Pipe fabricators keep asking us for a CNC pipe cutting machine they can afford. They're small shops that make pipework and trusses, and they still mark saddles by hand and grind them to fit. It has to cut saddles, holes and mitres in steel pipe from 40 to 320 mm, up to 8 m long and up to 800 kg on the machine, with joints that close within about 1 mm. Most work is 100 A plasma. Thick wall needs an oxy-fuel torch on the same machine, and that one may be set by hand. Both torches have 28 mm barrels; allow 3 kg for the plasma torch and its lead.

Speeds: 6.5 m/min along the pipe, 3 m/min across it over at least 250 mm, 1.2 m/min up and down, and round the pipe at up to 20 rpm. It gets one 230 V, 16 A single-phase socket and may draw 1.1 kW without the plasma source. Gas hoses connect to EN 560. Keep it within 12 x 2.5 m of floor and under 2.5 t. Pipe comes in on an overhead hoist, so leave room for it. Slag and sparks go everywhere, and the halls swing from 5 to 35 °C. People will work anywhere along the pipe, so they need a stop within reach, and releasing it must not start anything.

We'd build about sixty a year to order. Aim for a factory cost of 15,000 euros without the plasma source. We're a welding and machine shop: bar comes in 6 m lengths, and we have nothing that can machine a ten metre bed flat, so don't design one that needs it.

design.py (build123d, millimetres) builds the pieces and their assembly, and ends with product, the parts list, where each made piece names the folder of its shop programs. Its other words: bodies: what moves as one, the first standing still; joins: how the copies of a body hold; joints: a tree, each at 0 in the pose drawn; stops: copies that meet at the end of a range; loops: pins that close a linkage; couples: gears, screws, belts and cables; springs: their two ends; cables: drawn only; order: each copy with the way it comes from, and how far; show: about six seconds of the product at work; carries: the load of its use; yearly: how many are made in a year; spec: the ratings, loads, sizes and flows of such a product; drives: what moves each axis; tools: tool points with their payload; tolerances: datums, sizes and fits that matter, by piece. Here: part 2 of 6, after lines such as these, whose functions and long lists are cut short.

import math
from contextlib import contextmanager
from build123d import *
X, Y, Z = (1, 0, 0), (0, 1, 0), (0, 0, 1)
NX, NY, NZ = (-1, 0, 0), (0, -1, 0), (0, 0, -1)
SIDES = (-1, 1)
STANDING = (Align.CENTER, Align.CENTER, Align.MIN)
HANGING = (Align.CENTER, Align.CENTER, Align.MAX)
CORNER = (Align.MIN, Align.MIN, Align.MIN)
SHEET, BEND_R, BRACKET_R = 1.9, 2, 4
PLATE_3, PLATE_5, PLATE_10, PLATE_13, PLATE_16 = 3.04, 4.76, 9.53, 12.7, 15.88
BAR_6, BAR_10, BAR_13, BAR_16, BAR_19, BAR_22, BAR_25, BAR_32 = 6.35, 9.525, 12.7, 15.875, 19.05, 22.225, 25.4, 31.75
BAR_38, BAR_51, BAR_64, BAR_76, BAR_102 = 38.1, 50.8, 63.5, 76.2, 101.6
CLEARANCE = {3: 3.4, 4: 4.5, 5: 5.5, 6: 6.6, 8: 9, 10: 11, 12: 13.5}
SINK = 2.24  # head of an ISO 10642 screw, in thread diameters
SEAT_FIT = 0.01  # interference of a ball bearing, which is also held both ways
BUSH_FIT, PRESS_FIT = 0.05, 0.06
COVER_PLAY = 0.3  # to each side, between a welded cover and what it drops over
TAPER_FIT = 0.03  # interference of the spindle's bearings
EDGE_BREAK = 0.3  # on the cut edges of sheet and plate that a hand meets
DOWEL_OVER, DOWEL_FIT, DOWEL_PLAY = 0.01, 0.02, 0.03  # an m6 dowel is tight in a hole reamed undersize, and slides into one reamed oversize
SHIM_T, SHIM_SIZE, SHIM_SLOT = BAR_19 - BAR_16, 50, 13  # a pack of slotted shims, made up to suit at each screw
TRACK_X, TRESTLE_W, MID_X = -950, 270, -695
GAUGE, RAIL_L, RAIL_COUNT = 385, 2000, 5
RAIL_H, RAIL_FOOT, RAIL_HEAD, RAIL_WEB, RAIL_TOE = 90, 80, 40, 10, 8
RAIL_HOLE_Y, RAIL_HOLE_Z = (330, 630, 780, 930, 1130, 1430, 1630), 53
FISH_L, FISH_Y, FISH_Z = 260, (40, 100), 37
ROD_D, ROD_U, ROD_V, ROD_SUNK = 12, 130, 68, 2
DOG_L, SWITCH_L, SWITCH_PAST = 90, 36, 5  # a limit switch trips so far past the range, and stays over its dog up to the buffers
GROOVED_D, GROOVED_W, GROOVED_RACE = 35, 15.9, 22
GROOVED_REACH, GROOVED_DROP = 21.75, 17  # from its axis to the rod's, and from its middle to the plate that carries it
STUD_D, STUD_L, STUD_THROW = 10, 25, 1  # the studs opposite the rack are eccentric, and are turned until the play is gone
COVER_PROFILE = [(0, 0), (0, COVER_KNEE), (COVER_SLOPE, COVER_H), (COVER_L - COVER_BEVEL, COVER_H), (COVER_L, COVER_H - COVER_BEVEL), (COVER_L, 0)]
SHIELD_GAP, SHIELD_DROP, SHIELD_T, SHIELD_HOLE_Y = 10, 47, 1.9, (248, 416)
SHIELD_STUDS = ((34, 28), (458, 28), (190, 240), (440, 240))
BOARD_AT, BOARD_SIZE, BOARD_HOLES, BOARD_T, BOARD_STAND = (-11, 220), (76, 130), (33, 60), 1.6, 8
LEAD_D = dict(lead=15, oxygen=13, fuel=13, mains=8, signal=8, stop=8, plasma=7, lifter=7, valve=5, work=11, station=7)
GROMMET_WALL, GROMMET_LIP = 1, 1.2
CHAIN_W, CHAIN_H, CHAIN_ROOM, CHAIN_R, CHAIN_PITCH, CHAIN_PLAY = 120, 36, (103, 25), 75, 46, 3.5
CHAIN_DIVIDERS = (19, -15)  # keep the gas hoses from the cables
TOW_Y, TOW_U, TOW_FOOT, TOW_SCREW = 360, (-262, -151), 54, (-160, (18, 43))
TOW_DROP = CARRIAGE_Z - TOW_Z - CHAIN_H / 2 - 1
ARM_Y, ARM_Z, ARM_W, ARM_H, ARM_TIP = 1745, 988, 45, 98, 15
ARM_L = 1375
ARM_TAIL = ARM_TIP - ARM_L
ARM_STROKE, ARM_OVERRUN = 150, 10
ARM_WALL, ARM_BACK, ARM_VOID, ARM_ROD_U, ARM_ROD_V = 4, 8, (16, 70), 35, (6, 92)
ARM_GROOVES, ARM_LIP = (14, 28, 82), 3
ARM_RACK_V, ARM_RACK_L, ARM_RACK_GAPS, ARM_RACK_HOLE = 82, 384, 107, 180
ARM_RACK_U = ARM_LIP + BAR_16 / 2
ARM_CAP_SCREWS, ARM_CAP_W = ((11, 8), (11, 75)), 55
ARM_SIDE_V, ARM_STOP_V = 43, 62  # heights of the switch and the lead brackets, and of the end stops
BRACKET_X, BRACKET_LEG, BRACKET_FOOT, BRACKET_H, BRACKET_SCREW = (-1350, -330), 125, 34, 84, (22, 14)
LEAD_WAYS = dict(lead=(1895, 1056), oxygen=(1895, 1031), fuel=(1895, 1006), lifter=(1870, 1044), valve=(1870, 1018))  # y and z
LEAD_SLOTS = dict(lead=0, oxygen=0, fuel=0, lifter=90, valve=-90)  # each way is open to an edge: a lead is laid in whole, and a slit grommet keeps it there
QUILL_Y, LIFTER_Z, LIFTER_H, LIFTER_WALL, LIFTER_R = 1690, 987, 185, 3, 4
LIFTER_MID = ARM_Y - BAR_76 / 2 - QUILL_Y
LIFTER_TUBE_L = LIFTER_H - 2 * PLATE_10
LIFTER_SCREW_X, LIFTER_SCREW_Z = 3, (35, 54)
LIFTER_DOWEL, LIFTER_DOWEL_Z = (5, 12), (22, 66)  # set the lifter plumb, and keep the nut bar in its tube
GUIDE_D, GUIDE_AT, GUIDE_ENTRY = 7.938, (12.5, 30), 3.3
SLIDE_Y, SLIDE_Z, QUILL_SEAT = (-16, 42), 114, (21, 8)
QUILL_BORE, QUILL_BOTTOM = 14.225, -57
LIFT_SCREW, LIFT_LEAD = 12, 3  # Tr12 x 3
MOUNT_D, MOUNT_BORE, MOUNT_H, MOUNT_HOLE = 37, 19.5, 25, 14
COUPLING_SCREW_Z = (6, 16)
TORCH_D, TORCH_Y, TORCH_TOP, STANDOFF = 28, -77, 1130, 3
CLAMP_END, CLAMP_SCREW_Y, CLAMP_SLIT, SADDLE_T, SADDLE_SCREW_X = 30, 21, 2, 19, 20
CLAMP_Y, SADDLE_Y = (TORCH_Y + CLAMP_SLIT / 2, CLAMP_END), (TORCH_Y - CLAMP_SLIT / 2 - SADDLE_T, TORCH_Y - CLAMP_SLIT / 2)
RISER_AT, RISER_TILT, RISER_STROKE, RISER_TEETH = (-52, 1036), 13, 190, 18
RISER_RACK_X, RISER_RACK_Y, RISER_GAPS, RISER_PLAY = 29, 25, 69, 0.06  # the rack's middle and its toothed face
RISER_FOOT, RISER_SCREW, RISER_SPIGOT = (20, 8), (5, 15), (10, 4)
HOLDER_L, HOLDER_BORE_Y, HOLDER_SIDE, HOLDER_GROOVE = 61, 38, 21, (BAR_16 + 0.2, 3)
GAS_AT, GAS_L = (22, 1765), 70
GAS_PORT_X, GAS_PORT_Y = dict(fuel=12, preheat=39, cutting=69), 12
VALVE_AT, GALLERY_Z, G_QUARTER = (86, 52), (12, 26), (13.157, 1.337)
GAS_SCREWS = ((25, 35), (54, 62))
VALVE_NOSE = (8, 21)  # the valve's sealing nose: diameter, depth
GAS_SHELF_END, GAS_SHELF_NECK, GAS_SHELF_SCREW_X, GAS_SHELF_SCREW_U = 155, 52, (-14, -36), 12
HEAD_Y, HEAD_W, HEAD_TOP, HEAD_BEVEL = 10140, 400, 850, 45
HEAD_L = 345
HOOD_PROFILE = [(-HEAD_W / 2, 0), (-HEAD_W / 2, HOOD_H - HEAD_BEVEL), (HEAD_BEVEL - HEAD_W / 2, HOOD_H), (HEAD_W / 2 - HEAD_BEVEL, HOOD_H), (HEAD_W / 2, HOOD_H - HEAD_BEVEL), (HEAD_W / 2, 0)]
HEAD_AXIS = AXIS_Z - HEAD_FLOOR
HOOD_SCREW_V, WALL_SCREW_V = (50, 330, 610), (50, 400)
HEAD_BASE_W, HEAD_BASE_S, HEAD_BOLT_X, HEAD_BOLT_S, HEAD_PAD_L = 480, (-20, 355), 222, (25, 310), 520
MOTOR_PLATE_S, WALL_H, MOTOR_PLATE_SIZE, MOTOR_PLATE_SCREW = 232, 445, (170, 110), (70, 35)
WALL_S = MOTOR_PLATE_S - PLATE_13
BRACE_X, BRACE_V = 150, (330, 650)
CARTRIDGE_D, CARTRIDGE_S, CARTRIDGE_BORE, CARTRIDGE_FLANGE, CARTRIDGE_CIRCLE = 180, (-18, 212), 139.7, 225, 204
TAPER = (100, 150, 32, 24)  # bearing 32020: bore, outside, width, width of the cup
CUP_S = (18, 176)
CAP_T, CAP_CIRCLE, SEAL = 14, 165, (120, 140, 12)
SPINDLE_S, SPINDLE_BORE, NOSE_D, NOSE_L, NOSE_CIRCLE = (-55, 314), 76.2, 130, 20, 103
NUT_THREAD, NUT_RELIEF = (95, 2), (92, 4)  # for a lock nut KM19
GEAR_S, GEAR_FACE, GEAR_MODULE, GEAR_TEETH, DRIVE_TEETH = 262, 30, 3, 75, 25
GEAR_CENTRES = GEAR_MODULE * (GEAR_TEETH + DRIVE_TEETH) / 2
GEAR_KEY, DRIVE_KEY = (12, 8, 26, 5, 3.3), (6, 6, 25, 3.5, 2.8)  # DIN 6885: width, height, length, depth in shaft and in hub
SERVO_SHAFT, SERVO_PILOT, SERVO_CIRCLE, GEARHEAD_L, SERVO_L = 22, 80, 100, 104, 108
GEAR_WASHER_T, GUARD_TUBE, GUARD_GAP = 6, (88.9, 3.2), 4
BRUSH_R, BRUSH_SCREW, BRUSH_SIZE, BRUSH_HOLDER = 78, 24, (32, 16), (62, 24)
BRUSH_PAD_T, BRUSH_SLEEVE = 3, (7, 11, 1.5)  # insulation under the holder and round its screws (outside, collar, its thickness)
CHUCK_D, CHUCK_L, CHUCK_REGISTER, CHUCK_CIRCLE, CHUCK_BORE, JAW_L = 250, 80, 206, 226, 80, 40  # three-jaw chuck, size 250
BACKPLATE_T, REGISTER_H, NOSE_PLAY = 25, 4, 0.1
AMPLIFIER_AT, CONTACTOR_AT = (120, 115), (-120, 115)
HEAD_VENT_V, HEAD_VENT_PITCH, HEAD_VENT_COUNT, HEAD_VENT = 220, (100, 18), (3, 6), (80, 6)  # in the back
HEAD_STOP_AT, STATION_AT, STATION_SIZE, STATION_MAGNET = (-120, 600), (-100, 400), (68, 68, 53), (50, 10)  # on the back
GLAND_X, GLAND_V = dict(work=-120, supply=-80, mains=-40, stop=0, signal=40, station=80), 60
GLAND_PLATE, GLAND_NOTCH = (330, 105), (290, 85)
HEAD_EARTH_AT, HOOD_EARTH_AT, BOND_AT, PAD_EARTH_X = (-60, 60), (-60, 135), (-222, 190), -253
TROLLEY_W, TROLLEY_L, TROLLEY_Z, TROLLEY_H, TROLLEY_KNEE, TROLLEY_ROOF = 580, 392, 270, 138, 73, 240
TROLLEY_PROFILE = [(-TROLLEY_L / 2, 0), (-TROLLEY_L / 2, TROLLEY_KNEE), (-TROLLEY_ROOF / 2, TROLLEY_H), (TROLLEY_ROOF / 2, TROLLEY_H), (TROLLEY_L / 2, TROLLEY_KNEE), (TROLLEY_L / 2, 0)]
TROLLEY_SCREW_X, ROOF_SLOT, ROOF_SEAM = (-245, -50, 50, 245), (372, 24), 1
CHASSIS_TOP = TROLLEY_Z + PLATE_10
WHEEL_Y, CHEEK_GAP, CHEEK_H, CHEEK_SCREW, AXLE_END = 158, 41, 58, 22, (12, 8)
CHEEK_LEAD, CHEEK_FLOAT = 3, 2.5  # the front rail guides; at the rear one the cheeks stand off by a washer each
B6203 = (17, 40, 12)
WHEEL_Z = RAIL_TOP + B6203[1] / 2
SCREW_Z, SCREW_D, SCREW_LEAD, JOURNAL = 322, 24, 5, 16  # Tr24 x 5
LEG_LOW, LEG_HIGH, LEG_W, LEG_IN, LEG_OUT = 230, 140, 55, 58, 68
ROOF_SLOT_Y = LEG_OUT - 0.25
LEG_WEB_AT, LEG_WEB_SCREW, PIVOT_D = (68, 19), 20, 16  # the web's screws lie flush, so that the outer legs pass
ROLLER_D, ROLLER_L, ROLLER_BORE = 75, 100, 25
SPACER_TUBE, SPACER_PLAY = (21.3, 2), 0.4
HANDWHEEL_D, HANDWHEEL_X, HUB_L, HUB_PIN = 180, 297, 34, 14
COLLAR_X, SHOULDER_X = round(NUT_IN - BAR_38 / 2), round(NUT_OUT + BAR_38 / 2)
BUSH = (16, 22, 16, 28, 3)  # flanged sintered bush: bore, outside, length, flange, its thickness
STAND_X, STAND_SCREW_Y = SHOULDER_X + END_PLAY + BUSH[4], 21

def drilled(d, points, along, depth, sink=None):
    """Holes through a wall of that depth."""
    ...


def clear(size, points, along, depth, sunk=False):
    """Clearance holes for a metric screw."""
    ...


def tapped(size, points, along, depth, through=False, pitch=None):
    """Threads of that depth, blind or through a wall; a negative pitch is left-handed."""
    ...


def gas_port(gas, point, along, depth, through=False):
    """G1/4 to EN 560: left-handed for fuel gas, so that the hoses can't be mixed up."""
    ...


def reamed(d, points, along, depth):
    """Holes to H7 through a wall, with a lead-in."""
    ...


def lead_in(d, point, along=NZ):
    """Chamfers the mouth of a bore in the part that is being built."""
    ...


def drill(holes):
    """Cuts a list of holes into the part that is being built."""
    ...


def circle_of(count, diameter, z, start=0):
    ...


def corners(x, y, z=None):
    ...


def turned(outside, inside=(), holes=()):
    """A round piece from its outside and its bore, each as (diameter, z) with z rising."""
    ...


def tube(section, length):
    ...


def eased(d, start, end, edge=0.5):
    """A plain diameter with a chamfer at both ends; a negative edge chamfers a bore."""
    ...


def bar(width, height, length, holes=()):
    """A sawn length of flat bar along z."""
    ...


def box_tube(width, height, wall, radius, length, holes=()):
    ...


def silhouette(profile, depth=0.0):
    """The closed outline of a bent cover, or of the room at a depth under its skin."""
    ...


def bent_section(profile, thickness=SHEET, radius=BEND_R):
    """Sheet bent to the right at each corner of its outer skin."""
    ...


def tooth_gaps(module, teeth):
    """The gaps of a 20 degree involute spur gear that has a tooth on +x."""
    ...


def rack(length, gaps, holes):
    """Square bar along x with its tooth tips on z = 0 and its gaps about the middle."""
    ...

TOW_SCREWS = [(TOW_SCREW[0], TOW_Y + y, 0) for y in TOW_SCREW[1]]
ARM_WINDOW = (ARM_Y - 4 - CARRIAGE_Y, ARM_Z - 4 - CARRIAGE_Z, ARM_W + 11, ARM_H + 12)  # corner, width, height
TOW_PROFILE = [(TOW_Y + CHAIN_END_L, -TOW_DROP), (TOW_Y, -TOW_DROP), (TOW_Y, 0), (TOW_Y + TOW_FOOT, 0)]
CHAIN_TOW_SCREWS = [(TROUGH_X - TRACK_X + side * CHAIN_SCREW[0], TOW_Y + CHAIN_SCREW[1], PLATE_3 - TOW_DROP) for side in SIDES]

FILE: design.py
def make_heat_shield():
    y, z, width, height = ARM_WINDOW
    with BuildPart() as shield:
        with BuildSketch() as outline:
            Polygon(*[(u, v or -SHIELD_DROP) for u, v in COVER_PROFILE[::-1]], align=None)
            fillet(outline.vertices(), 4)
            with Locations((y + width / 2, z + height / 2)):
                RectangleRounded(width, height, 3, mode=Mode.SUBTRACT)
            with Locations(*SHIELD_STUDS):
                Circle(CLEARANCE[4] / 2, mode=Mode.SUBTRACT)
            with Locations(*[(y, 2) for y in SHIELD_HOLE_Y]):
                Circle(4.5, mode=Mode.SUBTRACT)
        extrude(amount=SHIELD_T)
    return shield.part


def make_tow_bracket():
    with BuildPart() as bracket:
        extrude(Plane.YZ.offset(TOW_U[0]) * bent_section(TOW_PROFILE, PLATE_3, BRACKET_R), amount=TOW_U[1] - TOW_U[0], dir=X)
        with Locations(*TOW_SCREWS, *CHAIN_TOW_SCREWS):
            Hole(CLEARANCE[5] / 2, PLATE_3)
        with Locations(*[(x, y, -TOW_DROP) for x, y, _ in TOW_SCREWS]):
            Hole(5, PLATE_3)  # for the driver
    return bracket.part


def make_relay_board():
    with BuildPart() as board:
        with BuildSketch():
            Rectangle(*BOARD_SIZE)
            with Locations(*corners(*BOARD_HOLES)):
                Circle(1.6, mode=Mode.SUBTRACT)
        extrude(amount=BOARD_T)
    return board.part


# ---------------------------------------------------------------- arm, lifter and gas block

RISER = Plane((RISER_AT[0], ARM_Y + ARM_W, RISER_AT[1])).rotated((0, -RISER_TILT, 0))
RISER_SCREWS = [RISER.from_local_coords((RISER_SCREW[0], 0, side * RISER_SCREW[1])) for side in SIDES]
RISER_PILOT = RISER.from_local_coords((RISER_SCREW[0], 0, 0))
BRACKET_SCREWS = [(x + BRACKET_SCREW[0], ARM_Z + ARM_SIDE_V + side * BRACKET_SCREW[1]) for x in BRACKET_X for side in SIDES]
# Screw heads on the arm's back: the lower two trip the limit switch, the upper two meet an M6 stop screw in the upright
ARM_TARGETS = [(TRACK_X + side * (ARM_STROKE + past), ARM_Z + v) for past, v in ((SWITCH_PAST + 4, ARM_SIDE_V), (ARM_OVERRUN + 7, ARM_STOP_V)) for side in SIDES]
LIFTER_SCREWS = [(LIFTER_Z + z - ARM_Z, LIFTER_SCREW_X - ARM_TAIL) for z in LIFTER_SCREW_Z]
LIFTER_DOWELS = [(0, LIFTER_Z + z - ARM_Z, LIFTER_SCREW_X - ARM_TAIL) for z in LIFTER_DOWEL_Z]
ARM_BEAM_HOLES = (tapped(5, [(u, v, 0) for u, v in ARM_CAP_SCREWS], Z, 13) + tapped(5, [(u, v, ARM_L) for u, v in ARM_CAP_SCREWS], NZ, 13)
                  + tapped(5, [(ARM_RACK_U, ARM_RACK_V, TRACK_X + side * ARM_RACK_HOLE - ARM_TAIL) for side in SIDES], NY, ARM_RACK_V - ARM_VOID[1], through=True)
                  + tapped(5, [(GAS_SHELF_SCREW_U, 0, x - ARM_TAIL) for x in GAS_SHELF_SCREW_X], Y, 10)
                  + tapped(5, [(ARM_W, z - ARM_Z, x - ARM_TAIL) for x, z in BRACKET_SCREWS + ARM_TARGETS + [(p.X, p.Z) for p in RISER_SCREWS]], NX, ARM_BACK, through=True)
                  + drilled(RISER_SPIGOT[0] + 0.3, [(ARM_W, RISER_PILOT.Z - ARM_Z, RISER_PILOT.X - ARM_TAIL)], NX, ARM_BACK)
                  + reamed(LIFTER_DOWEL[0] + DOWEL_PLAY, LIFTER_DOWELS, X, ARM_WALL)
                  + clear(6, [(0, *p) for p in LIFTER_SCREWS], X, ARM_WALL) + drilled(11, [(ARM_W, *p) for p in LIFTER_SCREWS], NX, ARM_BACK))  # the heads pass the back wall
ARM_RACK_HOLES = clear(5, [(ARM_RACK_L / 2 + side * ARM_RACK_HOLE, 0, 0) for side in SIDES], NZ, BAR_16)
BRACKET_PROFILE = [(BRACKET_FOOT, 0), (0, 0), (0, BRACKET_LEG)]
LIFTER_TUBE_HOLES = (clear(6, [(LIFTER_SCREW_X, BAR_76 / 2, z - PLATE_10) for z in LIFTER_SCREW_Z], NY, LIFTER_WALL)
                     + reamed(LIFTER_DOWEL[0] - DOWEL_FIT, [(LIFTER_SCREW_X, BAR_76 / 2, z - PLATE_10) for z in LIFTER_DOWEL_Z], NY, LIFTER_WALL))
NUT_BAR_Z = LIFTER_DOWEL_Z[0] - 6
NUT_BAR_L = LIFTER_DOWEL_Z[1] + 6 - NUT_BAR_Z
NUT_BAR_HOLES = (tapped(6, [(0, BAR_6 / 2, z - NUT_BAR_Z) for z in LIFTER_SCREW_Z], NY, BAR_6, through=True)
                 + reamed(LIFTER_DOWEL[0] - DOWEL_FIT, [(0, BAR_6 / 2, z - NUT_BAR_Z) for z in LIFTER_DOWEL_Z], NY, BAR_6))
GUIDE_POINTS = [(side * GUIDE_AT[0], GUIDE_AT[1]) for side in SIDES]
GUIDE_L = LIFTER_TUBE_L + GUIDE_ENTRY  # the rods stop short of their pockets' floors, so they draw both plates onto the tube
GUIDE_ROD_HOLES = tapped(4, [(0, 0, 0)], Z, 12) + tapped(4, [(0, 0, GUIDE_L)], NZ, 12)
B608, QUILL_BUSH = (8, 22, 7), (BAR_22 + 0.05, BAR_25)
ROD_SCREW_HOLES = clear(4, [(*p, PLATE_10) for p in GUIDE_POINTS], NZ, PLATE_10)
LIFTER_FOOT_HOLES = ROD_SCREW_HOLES + drilled(8, [(*p, PLATE_10) for p in GUIDE_POINTS], NZ, GUIDE_ENTRY + 0.2)
LIFTER_HEAD_HOLES = (ROD_SCREW_HOLES + clear(3, [(side * MOUNT_HOLE, 0, PLATE_10) for side in SIDES], NZ, PLATE_10)
                     + drilled(16, [(0, 0, PLATE_10)], NZ, PLATE_10) + tapped(8, [(0, GUIDE_AT[1], PLATE_10)], NZ, PLATE_10, through=True, pitch=1))
LIFT_SLIDE_HOLES = reamed(8, [(*p, 0) for p in GUIDE_POINTS], Z, BAR_25) + tapped(4, [(0, GUIDE_AT[1], BAR_25)], NZ, 8)
QUILL_L = SLIDE_Z - QUILL_BOTTOM
QUILL_SPIGOT = QUILL_SEAT[0] + PRESS_FIT
QUILL_OUTSIDE = [(BAR_22 - 1, 0), (BAR_22, 0.5), (BAR_22, QUILL_L), (QUILL_SPIGOT, QUILL_L), (QUILL_SPIGOT, QUILL_L + QUILL_SEAT[1] - 1), (QUILL_SPIGOT - 1, QUILL_L + QUILL_SEAT[1] - 0.5)]
QUILL_INSIDE = [(QUILL_BORE, 0), (QUILL_BORE, QUILL_OUTSIDE[-1][1])]
MOUNT_OUTSIDE, MOUNT_INSIDE = eased(MOUNT_D, 0, MOUNT_H), [(MOUNT_BORE, 0), (MOUNT_BORE, MOUNT_H)]
MOTOR_MOUNT_HOLES = (clear(3, [(side * MOUNT_HOLE, 0, MOUNT_H) for side in SIDES], NZ, MOUNT_H)
                     + drilled(5, [(0, -MOUNT_D / 2, z) for z in COUPLING_SCREW_Z], Y, (MOUNT_D - MOUNT_BORE) / 2 + 0.5))
QUILL_GRIP, TORCH_GRIP = BAR_22 + 0.02, TORCH_D + 0.02
TORCH_SADDLE_HOLES = clear(5, [(side * SADDLE_SCREW_X, SADDLE_Y[0], BAR_22 / 2) for side in SIDES], Y, SADDLE_T)
TORCH_CLAMP_HOLES = (clear(5, [(BAR_51 / 2, CLAMP_SCREW_Y, BAR_22 / 2)], NX, BAR_51 / 2 - CLAMP_SLIT + 0.6)
                     + tapped(5, [(-BAR_51 / 2, CLAMP_SCREW_Y, BAR_22 / 2)], X, BAR_51 / 2 - CLAMP_SLIT / 2, through=True)
                     + tapped(5, [(side * SADDLE_SCREW_X, CLAMP_Y[0], BAR_22 / 2) for side in SIDES], Y, 12))
HOLDER_BORE = TORCH_D + 0.1
TORCH_HOLDER_HOLES = (clear(6, [(RISER_RACK_X, HOLDER_L, 0)], NY, HOLDER_L - HOLDER_GROOVE[1])
                      + tapped(6, [(0, HOLDER_L, 0)], NY, HOLDER_L - HOLDER_BORE_Y - HOLDER_BORE / 2 + 0.5, through=True))
GAS_INLETS = [(GAS_PORT_X["fuel"], GAS_L, GALLERY_Z[0]), (GAS_PORT_X["preheat"], GAS_L, GALLERY_Z[0])]
GAS_PLUGS = [(BAR_102, VALVE_AT[1], GALLERY_Z[0]), (BAR_102, GAS_PORT_Y, GALLERY_Z[1]), (VALVE_AT[0], GAS_L, GALLERY_Z[1])]
# Fuel and preheating oxygen pass straight to their outlets. A lower gallery leads oxygen to the valve's nose, which seals in a reamed bore;
# an upper one leads from the chamber round it to the cutting outlet.
GAS_BLOCK_HOLES = (sum((gas_port(gas, p, NY, 10.2) for gas, p in zip(GAS_PORT_X, GAS_INLETS)), []) + sum((gas_port(gas, (x, GAS_PORT_Y, BAR_38), NZ, 10.2) for gas, x in GAS_PORT_X.items()), [])
                   + tapped(16, [(*VALVE_AT, BAR_38)], NZ, 10.3, pitch=1.5) + reamed(VALVE_NOSE[0], [(*VALVE_AT, BAR_38)], NZ, VALVE_NOSE[1] + 4.5)
                   + tapped(8, GAS_PLUGS[:2], NX, 8) + tapped(8, GAS_PLUGS[2:], NY, 8) + tapped(5, [(*p, 0) for p in GAS_SCREWS], Z, 9)
                   + drilled(6, GAS_INLETS, NY, GAS_L - GAS_PORT_Y + 3) + drilled(5, [(GAS_PORT_X[gas], GAS_PORT_Y, BAR_38) for gas in ("fuel", "preheat")], NZ, BAR_38 - GALLERY_Z[0])
                   + drilled(5, GAS_PLUGS[:1], NX, BAR_102 - GAS_PORT_X["preheat"]) + drilled(5, GAS_PLUGS[1:2], NX, BAR_102 - GAS_PORT_X["cutting"])
                   + drilled(6, GAS_PLUGS[2:], NY, GAS_L - GAS_PORT_Y + 3))


def arm_section():
    low, high = ARM_ROD_V[0] - ROD_SUNK, ARM_ROD_V[1] + ROD_SUNK
    groove, step = ARM_LIP + BAR_16 + 0.2, ARM_ROD_U - GROOVED_W / 2 - 1.5
    with BuildSketch() as section:
        Polygon((0, 0), (step, 0), (step, low), (ARM_W, low), (ARM_W, high), (groove, high), (groove, ARM_RACK_V), (ARM_LIP - 0.2, ARM_RACK_V), (ARM_LIP - 0.2, ARM_H - 3), (0, ARM_H - 3), align=None)
        with Locations((ARM_WALL, ARM_VOID[0])):
            RectangleRounded(ARM_W - ARM_WALL - ARM_BACK, ARM_VOID[1] - ARM_VOID[0], 3, align=(Align.MIN, Align.MIN), mode=Mode.SUBTRACT)
        with Locations(*[(ARM_ROD_U, v) for v in ARM_ROD_V]):
            Circle(ROD_D / 2, mode=Mode.SUBTRACT)
        with Locations(*[(-0.8, v - 2) for v in ARM_GROOVES]):
            Circle(1.8, mode=Mode.SUBTRACT)
    return section.sketch


def make_arm_beam():
    with BuildPart() as beam:
        extrude(arm_section(), amount=ARM_L, dir=Z)
        drill(ARM_BEAM_HOLES)
    return beam.part


def make_arm_rack():
    return rack(ARM_RACK_L, ARM_RACK_GAPS, ARM_RACK_HOLES)


def make_arm_cap():
    with BuildPart() as cap:
        with BuildSketch():
            RectangleRounded(ARM_CAP_W, ARM_H, 3, align=(Align.MIN, Align.MIN))
            with Locations(*ARM_CAP_SCREWS):
                Circle(CLEARANCE[5] / 2, mode=Mode.SUBTRACT)
        extrude(amount=PLATE_5)
    return cap.part


def make_lead_bracket():
    with BuildPart() as bracket:
        extrude(bent_section(BRACKET_PROFILE, PLATE_3, BRACKET_R), amount=BRACKET_H / 2, both=True)
        with BuildSketch(Plane.YZ):
            for lead, (y, z) in LEAD_WAYS.items():
                with Locations((y - ARM_Y - ARM_W, z - ARM_Z - ARM_SIDE_V)):
                    Circle(LEAD_D[lead] / 2 + GROMMET_WALL)
                    Rectangle(BRACKET_H, LEAD_D[lead], rotation=LEAD_SLOTS[lead], align=(Align.MIN, Align.CENTER))
        extrude(amount=PLATE_3, mode=Mode.SUBTRACT)
        with BuildSketch(Plane.XZ):
            with Locations(*[(BRACKET_SCREW[0], side * BRACKET_SCREW[1]) for side in SIDES]):
                Circle(CLEARANCE[5] / 2)
        extrude(amount=-PLATE_3, mode=Mode.SUBTRACT)
    return bracket.part


def make_lifter_tube():
    return box_tube(BAR_51, BAR_76, LIFTER_WALL, LIFTER_R, LIFTER_TUBE_L, LIFTER_TUBE_HOLES)


def make_nut_bar():
    return bar(BAR_19, BAR_6, NUT_BAR_L, NUT_BAR_HOLES)


def lifter_plate(holes, seat, depth):
    with BuildPart() as plate:
        with BuildSketch():
            with Locations((0, LIFTER_MID)):
                RectangleRounded(BAR_51, BAR_76, LIFTER_R)
        extrude(amount=PLATE_10)
        with Locations((0, 0, PLATE_10)):
            Hole(seat / 2, depth)
        lead_in(seat, (0, 0, PLATE_10))
        drill(holes)
    return plate.part


def make_lifter_foot():
    return lifter_plate(LIFTER_FOOT_HOLES, QUILL_BUSH[1], PLATE_10)


def make_lifter_head():
    return lifter_plate(LIFTER_HEAD_HOLES, B608[1] - SEAT_FIT, B608[2])


def make_guide_rod():
    with BuildPart() as rod:
        Cylinder(GUIDE_D / 2, GUIDE_L, align=STANDING)
        drill(GUIDE_ROD_HOLES)
    return rod.part


def make_lift_slide():
    with BuildPart() as slide:
        with Locations((0, SLIDE_Y[0], 0)):
            Box(BAR_38, SLIDE_Y[1] - SLIDE_Y[0], BAR_25, align=(Align.CENTER, Align.MIN, Align.MIN))
        Cylinder(QUILL_SEAT[0] / 2, QUILL_SEAT[1], align=STANDING, mode=Mode.SUBTRACT)
        lead_in(QUILL_SEAT[0], (0, 0, 0), Z)
        Hole(LIFT_SCREW / 2)  # trapezoidal thread
        drill(LIFT_SLIDE_HOLES)
    return slide.part


def make_quill():
    return turned(QUILL_OUTSIDE, QUILL_INSIDE)


def make_motor_mount():
    return turned(MOUNT_OUTSIDE, MOUNT_INSIDE, MOTOR_MOUNT_HOLES)


def torch_jaw(start, end):
    """A length of bar with its share of the torch's bore."""
    with BuildPart() as jaw:
        with Locations((0, start, 0)):
            Box(BAR_51, end - start, BAR_22, align=(Align.CENTER, Align.MIN, Align.MIN))
        with Locations((0, TORCH_Y, 0)):
            Cylinder(TORCH_GRIP / 2, BAR_22, align=STANDING, mode=Mode.SUBTRACT)
    return jaw.part


def make_torch_clamp():
    with BuildPart() as clamp:
        add(torch_jaw(*CLAMP_Y))
        with BuildSketch():
            Circle(QUILL_GRIP / 2)
            Rectangle(CLAMP_SLIT, CLAMP_END, align=(Align.CENTER, Align.MIN))
        extrude(amount=BAR_22, mode=Mode.SUBTRACT)
        drill(TORCH_CLAMP_HOLES)
    return clamp.part


def make_torch_saddle():
    with BuildPart() as saddle:
        add(torch_jaw(*SADDLE_Y))
        drill(TORCH_SADDLE_HOLES)
    return saddle.part


def make_torch_holder():
    with BuildPart() as holder:
        with Locations((-HOLDER_SIDE, 0)):
            Box(BAR_64, HOLDER_L, BAR_22, align=(Align.MIN, Align.MIN, Align.CENTER))
        with Locations((0, HOLDER_BORE_Y)):
            Hole(HOLDER_BORE / 2)
        with Locations((RISER_RACK_X, 0)):  # takes the riser's rack, and keeps the holder from turning on its screw
            Box(*HOLDER_GROOVE, BAR_22, align=(Align.CENTER, Align.MIN, Align.CENTER), mode=Mode.SUBTRACT)
        drill(TORCH_HOLDER_HOLES)
    return holder.part


def make_gas_block():
    with BuildPart() as block:
        Box(BAR_102, GAS_L, BAR_38, align=CORNER)
        drill(GAS_BLOCK_HOLES)
    return block.part


def make_gas_shelf():
    start, back = GAS_SHELF_SCREW_X[1] - 10, GAS_AT[1] + GAS_L - ARM_Y
    with BuildPart() as shelf:
        with BuildSketch() as outline:
            Polygon((start, 2), (GAS_SHELF_END, 2), (GAS_SHELF_END, back), (GAS_AT[0], back), (GAS_AT[0], GAS_SHELF_NECK), (start, GAS_SHELF_NECK), align=None)
            fillet(outline.vertices(), 4)
            with Locations(*[(x, GAS_SHELF_SCREW_U) for x in GAS_SHELF_SCREW_X], *[(GAS_AT[0] + x, GAS_AT[1] - ARM_Y + y) for x, y in GAS_SCREWS]):
                Circle(CLEARANCE[5] / 2, mode=Mode.SUBTRACT)
        extrude(amount=PLATE_5)
    return shelf.part

# ---------------------------------------------------------------- headstock

HEAD_HALF = HEAD_W / 2 - SHEET - COVER_PLAY
DRIVE_V = HEAD_AXIS - GEAR_CENTRES
AMPLIFIER_HOLE, CONTACTOR_HOLE = 82, 36
HEADSTOCK_BASE_HOLES = (tapped(5, [(AMPLIFIER_AT[0], AMPLIFIER_AT[1] + end * AMPLIFIER_HOLE, PLATE_13) for end in SIDES], NZ, PLATE_13, through=True)
                        + tapped(4, [(CONTACTOR_AT[0], CONTACTOR_AT[1] + end * CONTACTOR_HOLE, PLATE_13) for end in SIDES] + [(*HEAD_EARTH_AT, PLATE_13), (*BOND_AT, PLATE_13)], NZ, PLATE_13, through=True))
CARTRIDGE_HOLES = (clear(10, circle_of(6, CARTRIDGE_CIRCLE, CARTRIDGE_S[0]), Z, -CARTRIDGE_S[0])
                   + tapped(6, circle_of(4, CAP_CIRCLE, CARTRIDGE_S[0], 45), Z, 13) + tapped(6, circle_of(4, CAP_CIRCLE, CARTRIDGE_S[1], 45), NZ, 13))
CARTRIDGE_OUTSIDE = [*eased(CARTRIDGE_FLANGE, CARTRIDGE_S[0], 0, 1), (CARTRIDGE_D, 0), (CARTRIDGE_D, CARTRIDGE_S[1] - 1), (CARTRIDGE_D - 2, CARTRIDGE_S[1])]
CONE_SEAT, SLIP_SEAT, CUP_SEAT = TAPER[0] + TAPER_FIT, TAPER[0] - 0.04, TAPER[1] - TAPER_FIT
CARTRIDGE_INSIDE = [(TAPER[1] + 2, CARTRIDGE_S[0]), (CUP_SEAT, CARTRIDGE_S[0] + 1), (CUP_SEAT, CUP_S[0]), (CARTRIDGE_BORE, CUP_S[0]),
                    (CARTRIDGE_BORE, CUP_S[1]), (CUP_SEAT, CUP_S[1]), (CUP_SEAT, CARTRIDGE_S[1] - 1), (TAPER[1] + 2, CARTRIDGE_S[1])]
CAP_OUTSIDE = [(TAPER[1] - 1.1, -3), (TAPER[1] - 0.1, -2.5), (TAPER[1] - 0.1, 0), (CARTRIDGE_D, 0), (CARTRIDGE_D, CAP_T - 1), (CARTRIDGE_D - 2, CAP_T)]
CAP_INSIDE = [(SEAL[0] + 7, -3), (SEAL[0] + 7, CAP_T - SEAL[2]), (SEAL[1], CAP_T - SEAL[2]), (SEAL[1], CAP_T - 1), (SEAL[1] + 1.2, CAP_T)]
BRUSH_SCREWS = [(BRUSH_R, side * BRUSH_SCREW, CAP_T) for side in SIDES]
BRUSH_START, BRUSH_DEEP = SEAL[0] / 2 + 4, 26
BRUSH_PAD_HOLES = clear(5, [(x, y, BRUSH_PAD_T) for x, y, _ in BRUSH_SCREWS], NZ, BRUSH_PAD_T)
BEARING_CAP_HOLES = clear(6, circle_of(4, CAP_CIRCLE, CAP_T, 45), NZ, CAP_T + 3) + tapped(5, BRUSH_SCREWS, NZ, 9)
CONE_S, NUT_S = CUP_S[0] - TAPER[2], GEAR_S + GEAR_FACE
RELIEF_S = (NUT_S - 1, NUT_S - 1 + NUT_RELIEF[1])
SPINDLE_OUTSIDE = [*eased(NOSE_D - NOSE_PLAY, SPINDLE_S[0], SPINDLE_S[0] + NOSE_L, 1), (SEAL[0], SPINDLE_S[0] + NOSE_L), (SEAL[0], CONE_S - 2), (SEAL[0] - 2, CONE_S), (CONE_SEAT, CONE_S),
                   (CONE_SEAT, CUP_S[0]), (SLIP_SEAT, CUP_S[0] + 1), (SLIP_SEAT, RELIEF_S[0] - 0.5), (SLIP_SEAT - 1, RELIEF_S[0]), *[(NUT_RELIEF[0], s) for s in RELIEF_S],
                   (NUT_THREAD[0], RELIEF_S[1]), (NUT_THREAD[0], SPINDLE_S[1] - 1.5), (NUT_THREAD[0] - 3, SPINDLE_S[1])]
SPINDLE_INSIDE = [(SPINDLE_BORE, s) for s in SPINDLE_S]
SPINDLE_HOLES = tapped(8, circle_of(6, NOSE_CIRCLE, SPINDLE_S[0], 30), Z, 17)
SLEEVE_L = GEAR_S - CUP_S[1] - TAPER[2]
SLEEVE_OUTSIDE, SLEEVE_INSIDE = eased(SEAL[0], 0, SLEEVE_L, 1), eased(TAPER[0], 0, SLEEVE_L, -0.5)
BACKPLATE_OUTSIDE = [(CHUCK_REGISTER - 1.03, -REGISTER_H), (CHUCK_REGISTER - 0.03, 0.5 - REGISTER_H), (CHUCK_REGISTER - 0.03, 0), *eased(CHUCK_D, 0, BACKPLATE_T, 1)]
BACKPLATE_INSIDE = [(SPINDLE_BORE, -REGISTER_H), (SPINDLE_BORE, BACKPLATE_T - REGISTER_H), (NOSE_D, BACKPLATE_T - REGISTER_H), (NOSE_D, BACKPLATE_T - 0.5), (NOSE_D + 1, BACKPLATE_T)]
BACKPLATE_HOLES = clear(8, circle_of(6, NOSE_CIRCLE, -REGISTER_H, 30), Z, BACKPLATE_T, sunk=True) + tapped(12, circle_of(3, CHUCK_CIRCLE, 0, 60), Z, BACKPLATE_T, through=True)
SPINDLE_GEAR_OUTSIDE, SPINDLE_GEAR_INSIDE = eased(GEAR_MODULE * (GEAR_TEETH + 2), 0, GEAR_FACE, 1), eased(TAPER[0], 0, GEAR_FACE, -0.5)
DRIVE_GEAR_OUTSIDE, DRIVE_GEAR_INSIDE = eased(GEAR_MODULE * (DRIVE_TEETH + 2), 0, GEAR_FACE + 2, 1), eased(SERVO_SHAFT, 0, GEAR_FACE + 2, -0.5)
HEADSTOCK_FRONT_HOLES = (tapped(10, [(y, HEAD_AXIS + x, z) for x, y, z in circle_of(6, CARTRIDGE_CIRCLE, PLATE_13)], NZ, PLATE_13, through=True)
                         + tapped(5, [(HEAD_HALF, v, PLATE_13 / 2) for v in HOOD_SCREW_V], NX, 11) + tapped(5, [(-HEAD_HALF, v, PLATE_13 / 2) for v in HOOD_SCREW_V], X, 11))
HEADSTOCK_WALL_HOLES = (tapped(8, [(x, DRIVE_V + y, PLATE_13) for x, y in corners(*MOTOR_PLATE_SCREW)], NZ, PLATE_13, through=True)
                        + tapped(5, [(HEAD_HALF, v, PLATE_13 / 2) for v in WALL_SCREW_V], NX, 11) + tapped(5, [(-HEAD_HALF, v, PLATE_13 / 2) for v in WALL_SCREW_V], X, 11))
HOOD_SCREWS = [(PLATE_13 / 2, v) for v in HOOD_SCREW_V] + [(WALL_S + PLATE_13 / 2, v) for v in WALL_SCREW_V]
SERVO_PLATE_HOLES = clear(6, circle_of(4, SERVO_CIRCLE, PLATE_13, 45), NZ, PLATE_13)
BRACE_L = WALL_S - PLATE_13
GEAR_WASHER_HOLES = clear(8, [(0, 0, GEAR_WASHER_T)], NZ, GEAR_WASHER_T)
SPINDLE_GUARD_L = HEAD_L - SPINDLE_S[1] - GUARD_GAP


def make_headstock_base():
    with BuildPart() as base:
        with BuildSketch():
            with Locations((0, sum(HEAD_BASE_S) / 2)):
                RectangleRounded(HEAD_BASE_W, HEAD_BASE_S[1] - HEAD_BASE_S[0], 8)
            with Locations(*[(side * HEAD_BOLT_X, s) for side in SIDES for s in HEAD_BOLT_S]):
                Circle(7.5, mode=Mode.SUBTRACT)  # wide, to align the spindle with the track
        extrude(amount=PLATE_13)
        drill(HEADSTOCK_BASE_HOLES)
    return base.part


def make_headstock_front():
    with BuildPart() as front:
        with BuildSketch():
            add(silhouette(HOOD_PROFILE, SHEET + COVER_PLAY))
            with Locations((0, HEAD_AXIS)):
                Circle(CARTRIDGE_D / 2 + 0.3, mode=Mode.SUBTRACT)
        extrude(amount=PLATE_13)
        drill(HEADSTOCK_FRONT_HOLES)
    return front.part


def make_headstock_wall():
    with BuildPart() as wall:
        with BuildSketch():
            Rectangle(2 * HEAD_HALF, WALL_H, align=(Align.CENTER, Align.MIN))
            with Locations((0, DRIVE_V + 20)):
                RectangleRounded(100, 140, 6, mode=Mode.SUBTRACT)  # the servo passes
            with Locations((0, 150)):
                RectangleRounded(300, 240, 20, mode=Mode.SUBTRACT)  # cables and hands pass
        extrude(amount=PLATE_13)
        drill(HEADSTOCK_WALL_HOLES)
    return wall.part


def make_headstock_brace():
    low, high = BRACE_V
    with BuildPart() as brace:
        with BuildSketch():
            Polygon((0, low), (BRACE_L, low), (BRACE_L, WALL_H), (40, high), (0, high), align=None)
        extrude(amount=PLATE_10)
    return brace.part


def make_gland_plate():  # stays on the base with its cables when the hood is lifted
    with BuildPart() as plate:
        with BuildSketch() as outline:
            Rectangle(*GLAND_PLATE, align=(Align.CENTER, Align.MIN))
            fillet(outline.vertices().group_by(Axis.Y)[-1], 6)
            with Locations(*[(-x, GLAND_V) for x in GLAND_X.values()]):
                Circle(20.3 / 2, mode=Mode.SUBTRACT)  # M20 cable gland
        extrude(amount=PLATE_3)
    return plate.part


def make_servo_plate():
    with BuildPart() as plate:
        with BuildSketch():
            RectangleRounded(*MOTOR_PLATE_SIZE[::-1], 6)
            Circle(SERVO_PILOT / 2 + 0.2, mode=Mode.SUBTRACT)
            with Locations(*corners(*MOTOR_PLATE_SCREW[::-1])):
                SlotCenterToCenter(4, 9.5, mode=Mode.SUBTRACT)  # to set the backlash
        extrude(amount=PLATE_13)
        drill(SERVO_PLATE_HOLES)
    return plate.part


def make_headstock_hood():
    with BuildPart() as hood:
        extrude(bent_section(HOOD_PROFILE), amount=HEAD_L, dir=Z)
        skin = silhouette(HOOD_PROFILE).face().outer_wire()
        chamfer([edge for edge in hood.edges().group_by(Axis.Z)[0] if edge.center().Y > SHEET and skin.distance_to(edge @ 0.5) < SHEET / 2], EDGE_BREAK)
        with BuildSketch(Plane.YZ):
            with Locations(*[(v, s) for s, v in HOOD_SCREWS]):
                Circle(CLEARANCE[5] / 2)
        extrude(amount=HEAD_W, both=True, mode=Mode.SUBTRACT)
    return hood.part


def make_headstock_back():
    with BuildPart() as back:
        with BuildSketch():
            add(silhouette(HOOD_PROFILE))
            with Locations((0, HEAD_AXIS)):
                Circle(SPINDLE_BORE / 2 + 3, mode=Mode.SUBTRACT)
            with Locations(HEAD_STOP_AT):
                Circle(22.3 / 2, mode=Mode.SUBTRACT)  # IEC 60947 button, 22 mm
            RectangleRounded(GLAND_NOTCH[0], 2 * GLAND_NOTCH[1], 6, mode=Mode.SUBTRACT)
            with Locations(HOOD_EARTH_AT):
                Circle(CLEARANCE[4] / 2, mode=Mode.SUBTRACT)
            with Locations((0, HEAD_VENT_V)):
                with GridLocations(*HEAD_VENT_PITCH, *HEAD_VENT_COUNT):
                    SlotOverall(*HEAD_VENT, mode=Mode.SUBTRACT)
        extrude(amount=SHEET)
    return back.part


def make_spindle_guard():  # keeps fingers from the gears
    return tube(GUARD_TUBE, SPINDLE_GUARD_L)


def make_brush_pad():  # keeps the work lead off the housing, so that no cutting current crosses a bearing
    with BuildPart() as pad:
        with Locations((BRUSH_START, 0, 0)):
            Box(BRUSH_DEEP, BRUSH_HOLDER[0], BRUSH_PAD_T, align=(Align.MIN, Align.CENTER, Align.MIN))
        drill(BRUSH_PAD_HOLES)
    return pad.part


def make_gear_washer():
    return turned([(BAR_32, 0), (BAR_32, GEAR_WASHER_T)], holes=GEAR_WASHER_HOLES)


def make_spindle_cartridge():
    return turned(CARTRIDGE_OUTSIDE, CARTRIDGE_INSIDE, CARTRIDGE_HOLES)


def make_bearing_cap():
    return turned(CAP_OUTSIDE, CAP_INSIDE, BEARING_CAP_HOLES)


def make_spindle():
    width, _, length, depth, _ = GEAR_KEY
    with BuildPart() as spindle:
        add(turned(SPINDLE_OUTSIDE, SPINDLE_INSIDE, SPINDLE_HOLES))
        with BuildSketch(Plane((TAPER[0] / 2 - depth, 0, GEAR_S + GEAR_FACE / 2 - 1), x_dir=Z, z_dir=X)):
            SlotOverall(length, width)
        extrude(amount=depth, mode=Mode.SUBTRACT)
    return spindle.part


def make_seal_sleeve():
    return turned(SLEEVE_OUTSIDE, SLEEVE_INSIDE)


def make_backplate():
    return turned(BACKPLATE_OUTSIDE, BACKPLATE_INSIDE, BACKPLATE_HOLES)


def keyed_gear(outside, inside, teeth, key):
    face = outside[-1][1]
    with BuildPart() as gear:
        add(turned(outside, inside))
        Box(inside[1][0] / 2 + key[4], key[0], face, align=(Align.MIN, Align.CENTER, Align.MIN), mode=Mode.SUBTRACT)
        extrude(tooth_gaps(GEAR_MODULE, teeth), amount=face, dir=Z, mode=Mode.SUBTRACT)
    return gear.part


def make_spindle_gear():
    return keyed_gear(SPINDLE_GEAR_OUTSIDE, SPINDLE_GEAR_INSIDE, GEAR_TEETH, GEAR_KEY)


def make_drive_gear():
    return keyed_gear(DRIVE_GEAR_OUTSIDE, DRIVE_GEAR_INSIDE, DRIVE_TEETH, DRIVE_KEY)


# ---------------------------------------------------------------- trolley

CHASSIS_HALF = (TROLLEY_W / 2 - SHEET - COVER_PLAY, TROLLEY_L / 2 - SHEET - COVER_PLAY)
CHEEK_SCREWS = [(rail * GAUGE / 2 + side * (CHEEK_GAP / 2 + CHEEK_FLOAT * (rail < 0) + CHEEK_SCREW), end * WHEEL_Y) for rail in SIDES for end in SIDES for side in SIDES]
STAND_SCREWS = corners(STAND_X + BAR_16 / 2, STAND_SCREW_Y)
TROLLEY_CHASSIS_HOLES = sum((tapped(4, [(x, end * CHASSIS_HALF[1], PLATE_10 / 2) for x in TROLLEY_SCREW_X], (0, -end, 0), 10) for end in SIDES), [])
WHEEL_CHEEK_HOLES = drilled(AXLE_END[0], [(0, 0, WHEEL_Z - TROLLEY_Z)], X, AXLE_END[1] + 0.5) + tapped(8, [(CHEEK_SCREW, 0, 0)], NZ, 13)
AXLE_HALF, AXLE_END_D = CHEEK_GAP / 2, AXLE_END[0] - 0.04
WHEEL_AXLE_OUTSIDE = [(AXLE_END_D - 1, -AXLE_HALF - AXLE_END[1]), (AXLE_END_D, 0.5 - AXLE_HALF - AXLE_END[1]), (AXLE_END_D, -AXLE_HALF), (BAR_22, -AXLE_HALF), (BAR_22, -B6203[2] / 2),
                      (B6203[0] + SEAT_FIT, -B6203[2] / 2), (B6203[0] + SEAT_FIT, AXLE_HALF - 0.5), (B6203[0] - 1, AXLE_HALF), (AXLE_END_D, AXLE_HALF),
                      (AXLE_END_D, AXLE_HALF + AXLE_END[1] - 0.5), (AXLE_END_D - 1, AXLE_HALF + AXLE_END[1])]
SCREW_HEIGHT = SCREW_Z - CHASSIS_TOP
STAND_L = 64
SCREW_STAND_HOLES = reamed(BUSH[1], [(0, BAR_16 / 2, SCREW_HEIGHT)], NY, BAR_16) + tapped(8, [(side * STAND_SCREW_Y, 0, 0) for side in SIDES], Z, 14)
SCREW_ENDS, SCREW_COLLAR, SCREW_RELIEF, JOURNAL_D = (-SHOULDER_X - 21, HANDWHEEL_X + HUB_L - 2), 28.575, (18, 8), JOURNAL - 0.04
SCISSOR_SCREW_HOLES = drilled(5, [(0, JOURNAL_D / 2, HANDWHEEL_X + HUB_PIN)], NY, JOURNAL)
PIVOT_CLIP = (15.2, 1.1)  # groove for a circlip DIN 471 16 x 1
PIVOT_GROOVE = LEG_OUT + PLATE_10 + 0.5
ROLLER_SEAT = ROLLER_L / 2 - B6203[2]
ROLLER_OUTSIDE = eased(ROLLER_D, -ROLLER_L / 2, ROLLER_L / 2, 2)
LEG_HOLES = reamed(10, [(-LEG_LOW, 0, PLATE_10)], NZ, PLATE_10) + reamed(PIVOT_D, [(0, 0, PLATE_10)], NZ, PLATE_10) + drilled(8.2, [(LEG_HIGH, 0, PLATE_10)], NZ, PLATE_10)
LEG_WEB_HOLES = sum((tapped(6, [(side * LEG_WEB_SCREW, 0, z) for side in SIDES], along, 14) for z, along in ((0, Z), (2 * LEG_IN, NZ))), [])
LEG_WEB_SCREWS = [(LEG_WEB_AT[0] + side * LEG_WEB_SCREW, LEG_WEB_AT[1]) for side in SIDES]
NUT_HALF = dict(right=LEG_OUT - 0.2, left=LEG_IN - 0.2)
NUT_ABOVE = BAR_64 - SCREW_HEIGHT + 0.05


def both_ends(half):
    """A profile that is the same to each side of z = 0, from its upper half."""
    return [(d, -z) for d, z in half[::-1]] + half


def screw_end(end):
    root, relief = SCREW_RELIEF
    return [(SCREW_COLLAR, COLLAR_X), (root, COLLAR_X), (root, COLLAR_X + relief), (SCREW_D, COLLAR_X + relief), (SCREW_D, SHOULDER_X - 2), (SCREW_D - 4, SHOULDER_X),
            (JOURNAL_D, SHOULDER_X), (JOURNAL_D, end - 0.8), (JOURNAL_D - 1.6, end)]


def roller_axle_outside(half):
    return both_ends([(BAR_22, ROLLER_SEAT), (B6203[0] + SEAT_FIT, ROLLER_SEAT), (B6203[0] + SEAT_FIT, half - 0.5), (B6203[0] - 1, half)])


def roller_axle_holes(half):
    return tapped(8, [(0, 0, -half)], Z, 13) + tapped(8, [(0, 0, half)], NZ, 13)


def nut_holes(hand):
    half = NUT_HALF[hand]
    return tapped(8, [(0, half, 0)], NY, 15) + tapped(8, [(0, -half, 0)], Y, 15)


SCISSOR_SCREW_OUTSIDE = [(d, -z) for d, z in screw_end(-SCREW_ENDS[0])[::-1]] + screw_end(SCREW_ENDS[1])
PIVOT_PIN_OUTSIDE = both_ends([(BAR_16, PIVOT_GROOVE), (PIVOT_CLIP[0], PIVOT_GROOVE), (PIVOT_CLIP[0], PIVOT_GROOVE + PIVOT_CLIP[1]), (BAR_16, PIVOT_GROOVE + PIVOT_CLIP[1]),
                               (BAR_16, PIVOT_GROOVE + 3), (BAR_16 - 1, PIVOT_GROOVE + 3.5)])
ROLLER_INSIDE = both_ends([(ROLLER_BORE, ROLLER_SEAT - 1), (34, ROLLER_SEAT - 1), (34, ROLLER_SEAT), (B6203[1] - SEAT_FIT, ROLLER_SEAT), (B6203[1] - SEAT_FIT, ROLLER_L / 2 - 0.5), (B6203[1] + 1, ROLLER_L / 2)])


def make_trolley_chassis():
    with BuildPart() as chassis:
        with BuildSketch():
            RectangleRounded(2 * CHASSIS_HALF[0], 2 * CHASSIS_HALF[1], 5)
            with Locations(*[(0, end * 127) for end in SIDES]):
                RectangleRounded(250, 76, 15, mode=Mode.SUBTRACT)  # slag falls through
            with Locations(*CHEEK_SCREWS, *STAND_SCREWS):
                Circle(9.5 / 2, mode=Mode.SUBTRACT)
        extrude(amount=PLATE_10)
        drill(TROLLEY_CHASSIS_HOLES)
    return chassis.part


def make_trolley_cover():  # one half: the two meet in a seam across the middle
    with BuildPart() as cover:
        extrude(Plane.YZ.offset(ROOF_SEAM / 2) * bent_section(TROLLEY_PROFILE), amount=(TROLLEY_W - ROOF_SEAM) / 2 - SHEET, dir=X)
        with BuildSketch(Plane.XY.offset(TROLLEY_H)):
            with Locations(*[(0, end * ROOF_SLOT_Y) for end in SIDES]):
                SlotOverall(*ROOF_SLOT)
        extrude(amount=-SHEET, mode=Mode.SUBTRACT)
        with BuildSketch(Plane.XZ):
            with Locations(*[(x, PLATE_10 / 2) for x in TROLLEY_SCREW_X]):
                Circle(CLEARANCE[4] / 2)
        extrude(amount=TROLLEY_L, both=True, mode=Mode.SUBTRACT)
    return cover.part


def make_trolley_end():
    with BuildPart() as end:
        extrude(silhouette(TROLLEY_PROFILE), amount=SHEET, dir=Z)
    return end.part


def make_handwheel_end():
    with BuildPart() as end:
        with BuildSketch():
            add(silhouette(TROLLEY_PROFILE))
            SlotCenterToCenter(2 * (SCREW_Z - TROLLEY_Z), JOURNAL + 3, rotation=90, mode=Mode.SUBTRACT)  # the cover drops over the screw
        extrude(amount=SHEET)
    return end.part


def make_wheel_cheek():
    with BuildPart() as cheek:
        Box(BAR_32, BAR_38, CHEEK_H, align=(Align.MIN, Align.CENTER, Align.MAX))
        chamfer(cheek.edges().filter_by(Axis.Z).group_by(Axis.X)[0], CHEEK_LEAD)  # rides past a rail joint, and pushes slag aside
        drill(WHEEL_CHEEK_HOLES)
    return cheek.part


def make_wheel_axle():
    return turned(WHEEL_AXLE_OUTSIDE)


def make_wheel_spacer():
    return tube(SPACER_TUBE, AXLE_HALF - B6203[2] / 2 - SPACER_PLAY)


def make_short_roller_spacer():
    return tube(SPACER_TUBE, LEG_IN - ROLLER_L / 2 - SPACER_PLAY)


def make_long_roller_spacer():
    return tube(SPACER_TUBE, LEG_OUT - ROLLER_L / 2 - SPACER_PLAY)


def make_screw_stand():
    return bar(BAR_64, BAR_16, STAND_L, SCREW_STAND_HOLES)


def make_scissor_screw():
    return turned(SCISSOR_SCREW_OUTSIDE, holes=SCISSOR_SCREW_HOLES)


def nut_block(hand):
    with BuildPart() as block:
        with Locations((0, 0, NUT_ABOVE)):
            Box(BAR_38, 2 * NUT_HALF[hand], BAR_64, align=HANGING)
        with Locations(Plane.YZ):
            Hole(SCREW_D / 2)  # trapezoidal thread
        drill(nut_holes(hand))
    return block.part


def make_right_hand_nut():
    return nut_block("right")


def make_left_hand_nut():
    return nut_block("left")


def leg(holes):
    with BuildPart() as piece:
        with BuildSketch():
            with Locations(((LEG_HIGH - LEG_LOW) / 2, 0)):
                SlotCenterToCenter(LEG_LOW + LEG_HIGH, LEG_W)
        extrude(amount=PLATE_10)
        drill(holes)
    return piece.part


INNER_LEG_HOLES = LEG_HOLES + sum((clear(6, [(*p, z) for p in LEG_WEB_SCREWS], along, PLATE_10, sunk=True) for z, along in ((0, Z), (PLATE_10, NZ))), [])  # sunk on both faces: one leg fits either side


def make_outer_leg():
    return leg(LEG_HOLES)


def make_inner_leg():
    return leg(INNER_LEG_HOLES)


def make_leg_web():
    return bar(BAR_64, BAR_16, 2 * LEG_IN, LEG_WEB_HOLES)


def make_pivot_pin():
    return turned(PIVOT_PIN_OUTSIDE)


def make_roller():
    return turned(ROLLER_OUTSIDE, ROLLER_INSIDE)


def make_short_roller_axle():
    return turned(roller_axle_outside(LEG_IN), holes=roller_axle_holes(LEG_IN))


def make_long_roller_axle():
    return turned(roller_axle_outside(LEG_OUT), holes=roller_axle_holes(LEG_OUT))


# ---------------------------------------------------------------- bought parts

CAP_HEAD = {3: (5.5, 2.5), 4: (7, 3), 5: (8.5, 4), 6: (10, 5), 8: (13, 6), 10: (16, 8), 12: (18, 10)}  # ISO 4762: head, key
BUTTON_HEAD = {3: (5.7, 1.65, 2), 4: (7.6, 2.2, 2.5), 5: (9.5, 2.75, 3), 8: (14, 4.4, 5)}  # ISO 7380: head, height, key
SMALL_KEY = {3: 2, 4: 2.5, 5: 3, 6: 4, 8: 5}


def hexagon(across_flats, z0, z1, mode=Mode.ADD):
    """Adds a hexagon between two heights to the part that is being built, or cuts it."""
    with BuildSketch(Plane.XY.offset(z0)) as shape:
        RegularPolygon(across_flats / 2, 6, major_radius=False)
    extrude(shape.sketch, amount=z1 - z0, mode=mode)


def round_step(d, z0, z1, mode=Mode.ADD):
    """Adds a cylinder between two heights to the part that is being built, or cuts it."""
    with Locations((0, 0, min(z0, z1))):
        Cylinder(d / 2, abs(z1 - z0), align=STANDING, mode=mode)


def socketed(profile, key, depth):
    with BuildPart() as screw:
        add(turned(profile))
        hexagon(key, profile[-1][1] - depth, profile[-1][1], Mode.SUBTRACT)
    return screw.part


def make_cap_screw(d, length):
    head, key = CAP_HEAD[d]
    return socketed([(d - 0.8, -length), (d, 0.4 - length), (d, 0), (head, 0), (head, 0.9 * d), (head - 0.2 * d, d)], key, 0.55 * d)


def make_button_screw(d, length):
    head, height, key = BUTTON_HEAD[d]
    return socketed([(d - 0.8, -length), (d, 0.4 - length), (d, 0), (head, 0), (head, 0.15 * height), (0.85 * head, 0.55 * height), (0.5 * head, height)], key, 0.6 * height)


def make_countersunk_screw(d, length):
    return socketed([(d - 0.8, -length), (d, 0.4 - length), (d, (1 - SINK) * d / 2), (SINK * d, 0)], SMALL_KEY[d], 0.4 * d)


def make_set_screw(d, length):
    return socketed([(d - 0.9, -length), (d, 0.45 - length), (d, 0)], d / 2, 0.4 * length)


def make_shoulder_screw(d, length, thread, thread_length, head, height):
    neck = thread - 1.5
    return socketed([(thread, -thread_length), (thread, -2.7), (neck, -2.7), (neck, 0), (d - 0.03, 0), (d - 0.03, length), (head, length), (head, length + height)], d / 2, 0.55 * height)


def make_fish_bolt():
    with BuildPart() as bolt:
        round_step(10, -20, 0)
        hexagon(16, 0, 6.4)
    return bolt.part


def hex_nut(across_flats, bore, height):
    with BuildPart() as nut:
        hexagon(across_flats, 0, height)
        round_step(bore, 0, height, Mode.SUBTRACT)
    return nut.part


def make_board_standoff():
    with BuildPart() as standoff:
        hexagon(5.5, 0, BOARD_STAND)
        round_step(3, -6, 0)
        round_step(3, 2, BOARD_STAND, Mode.SUBTRACT)
    return standoff.part


def make_circlip():
    inner, band, lug, gap = PIVOT_CLIP[0] / 2, 2.2, 3.7, 3.3
    with BuildPart() as clip:
        with BuildSketch():
            with Locations((0, 0.2 * band)):
                Circle(inner + 0.8 * band)
            Rectangle(gap + 2 * lug, inner + lug, align=(Align.CENTER, Align.MAX))
            Circle(inner + lug, mode=Mode.INTERSECT)
            Circle(inner, mode=Mode.SUBTRACT)
            Rectangle(gap, 2 * inner, align=(Align.CENTER, Align.MAX), mode=Mode.SUBTRACT)
        extrude(amount=1)
    return clip.part


def make_parallel_key(key):
    with BuildPart() as piece:
        with BuildSketch():
            SlotOverall(key[2], key[0])
        extrude(amount=key[1])
    return piece.part


def make_levelling_foot():
    return socketed([(56, 0), (56, 4), (26, 14), (16, 14), (16, 95)], 8, 8)


def make_bed_rail():
    foot, web, head = RAIL_FOOT / 2, RAIL_WEB / 2, RAIL_HEAD / 2
    with BuildPart() as rail:
        with BuildSketch():
            Polygon((0, 0), (foot, 0), (foot, RAIL_TOE), (24, RAIL_TOE), (web, 16), (web, 60), (head, 67), (head, RAIL_H - 2), (head - 2, RAIL_H), (0, RAIL_H), align=None)
            mirror(about=Plane.YZ)
        extrude(amount=RAIL_L, dir=Z)
        drill(drilled(9, [(web, RAIL_HOLE_Z, y) for y in RAIL_HOLE_Y], NX, RAIL_WEB) + clear(10, [(web, FISH_Z, z) for y in FISH_Y for z in (y, RAIL_L - y)], NX, RAIL_WEB))
    return rail.part


def make_shaft(length):  # its ends are ground square, so that they butt without a notch
    return turned(eased(ROD_D, 0, length, 0.1))


def make_dowel(d, length):
    return turned(eased(d + DOWEL_OVER, 0, length, 0.5))


def make_shim_pack():
    with BuildPart() as shim:
        with BuildSketch():
            RectangleRounded(SHIM_SIZE, SHIM_SIZE, 4)
            with Locations((SHIM_SIZE / 2, 0)):
                SlotCenterToCenter(SHIM_SIZE, SHIM_SLOT, mode=Mode.SUBTRACT)
        extrude(amount=SHIM_T)
    return shim.part


def make_grooved_roller():
    with BuildPart() as roller:
        with BuildSketch(Plane.XZ):
            with Locations((GROOVED_RACE / 2 + 0.05, -GROOVED_DROP)):
                Rectangle((GROOVED_D - GROOVED_RACE) / 2 - 0.05, GROOVED_W, align=(Align.MIN, Align.CENTER))
            with Locations((GROOVED_REACH, -GROOVED_DROP)):
                Circle(ROD_D / 2, mode=Mode.SUBTRACT)
        revolve(axis=Axis.Z)
    return roller.part


def make_roller_stud(throw):
    low, high = (-GROOVED_DROP + side * GROOVED_W / 2 for side in SIDES)
    with BuildPart() as stud:
        add(turned([(18, low - 3), (18, low), (GROOVED_RACE, low), (GROOVED_RACE, high), (20, high), (20, 0)]))
        hexagon(6, low - 3, low + 2, Mode.SUBTRACT)
        with Locations((throw, 0, 0)):
            add(turned([(STUD_D - 0.02, 0), (STUD_D - 0.02, PLATE_13), (STUD_D, PLATE_13), (STUD_D, STUD_L - 1), (STUD_D - 2, STUD_L)]))
    return stud.part


def chain_rooms():
    with BuildSketch() as rooms:
        Rectangle(*CHAIN_ROOM)
        with Locations(*[(x, 0) for x in CHAIN_DIVIDERS]):
            Rectangle(2, CHAIN_H, mode=Mode.SUBTRACT)
    return rooms.sketch
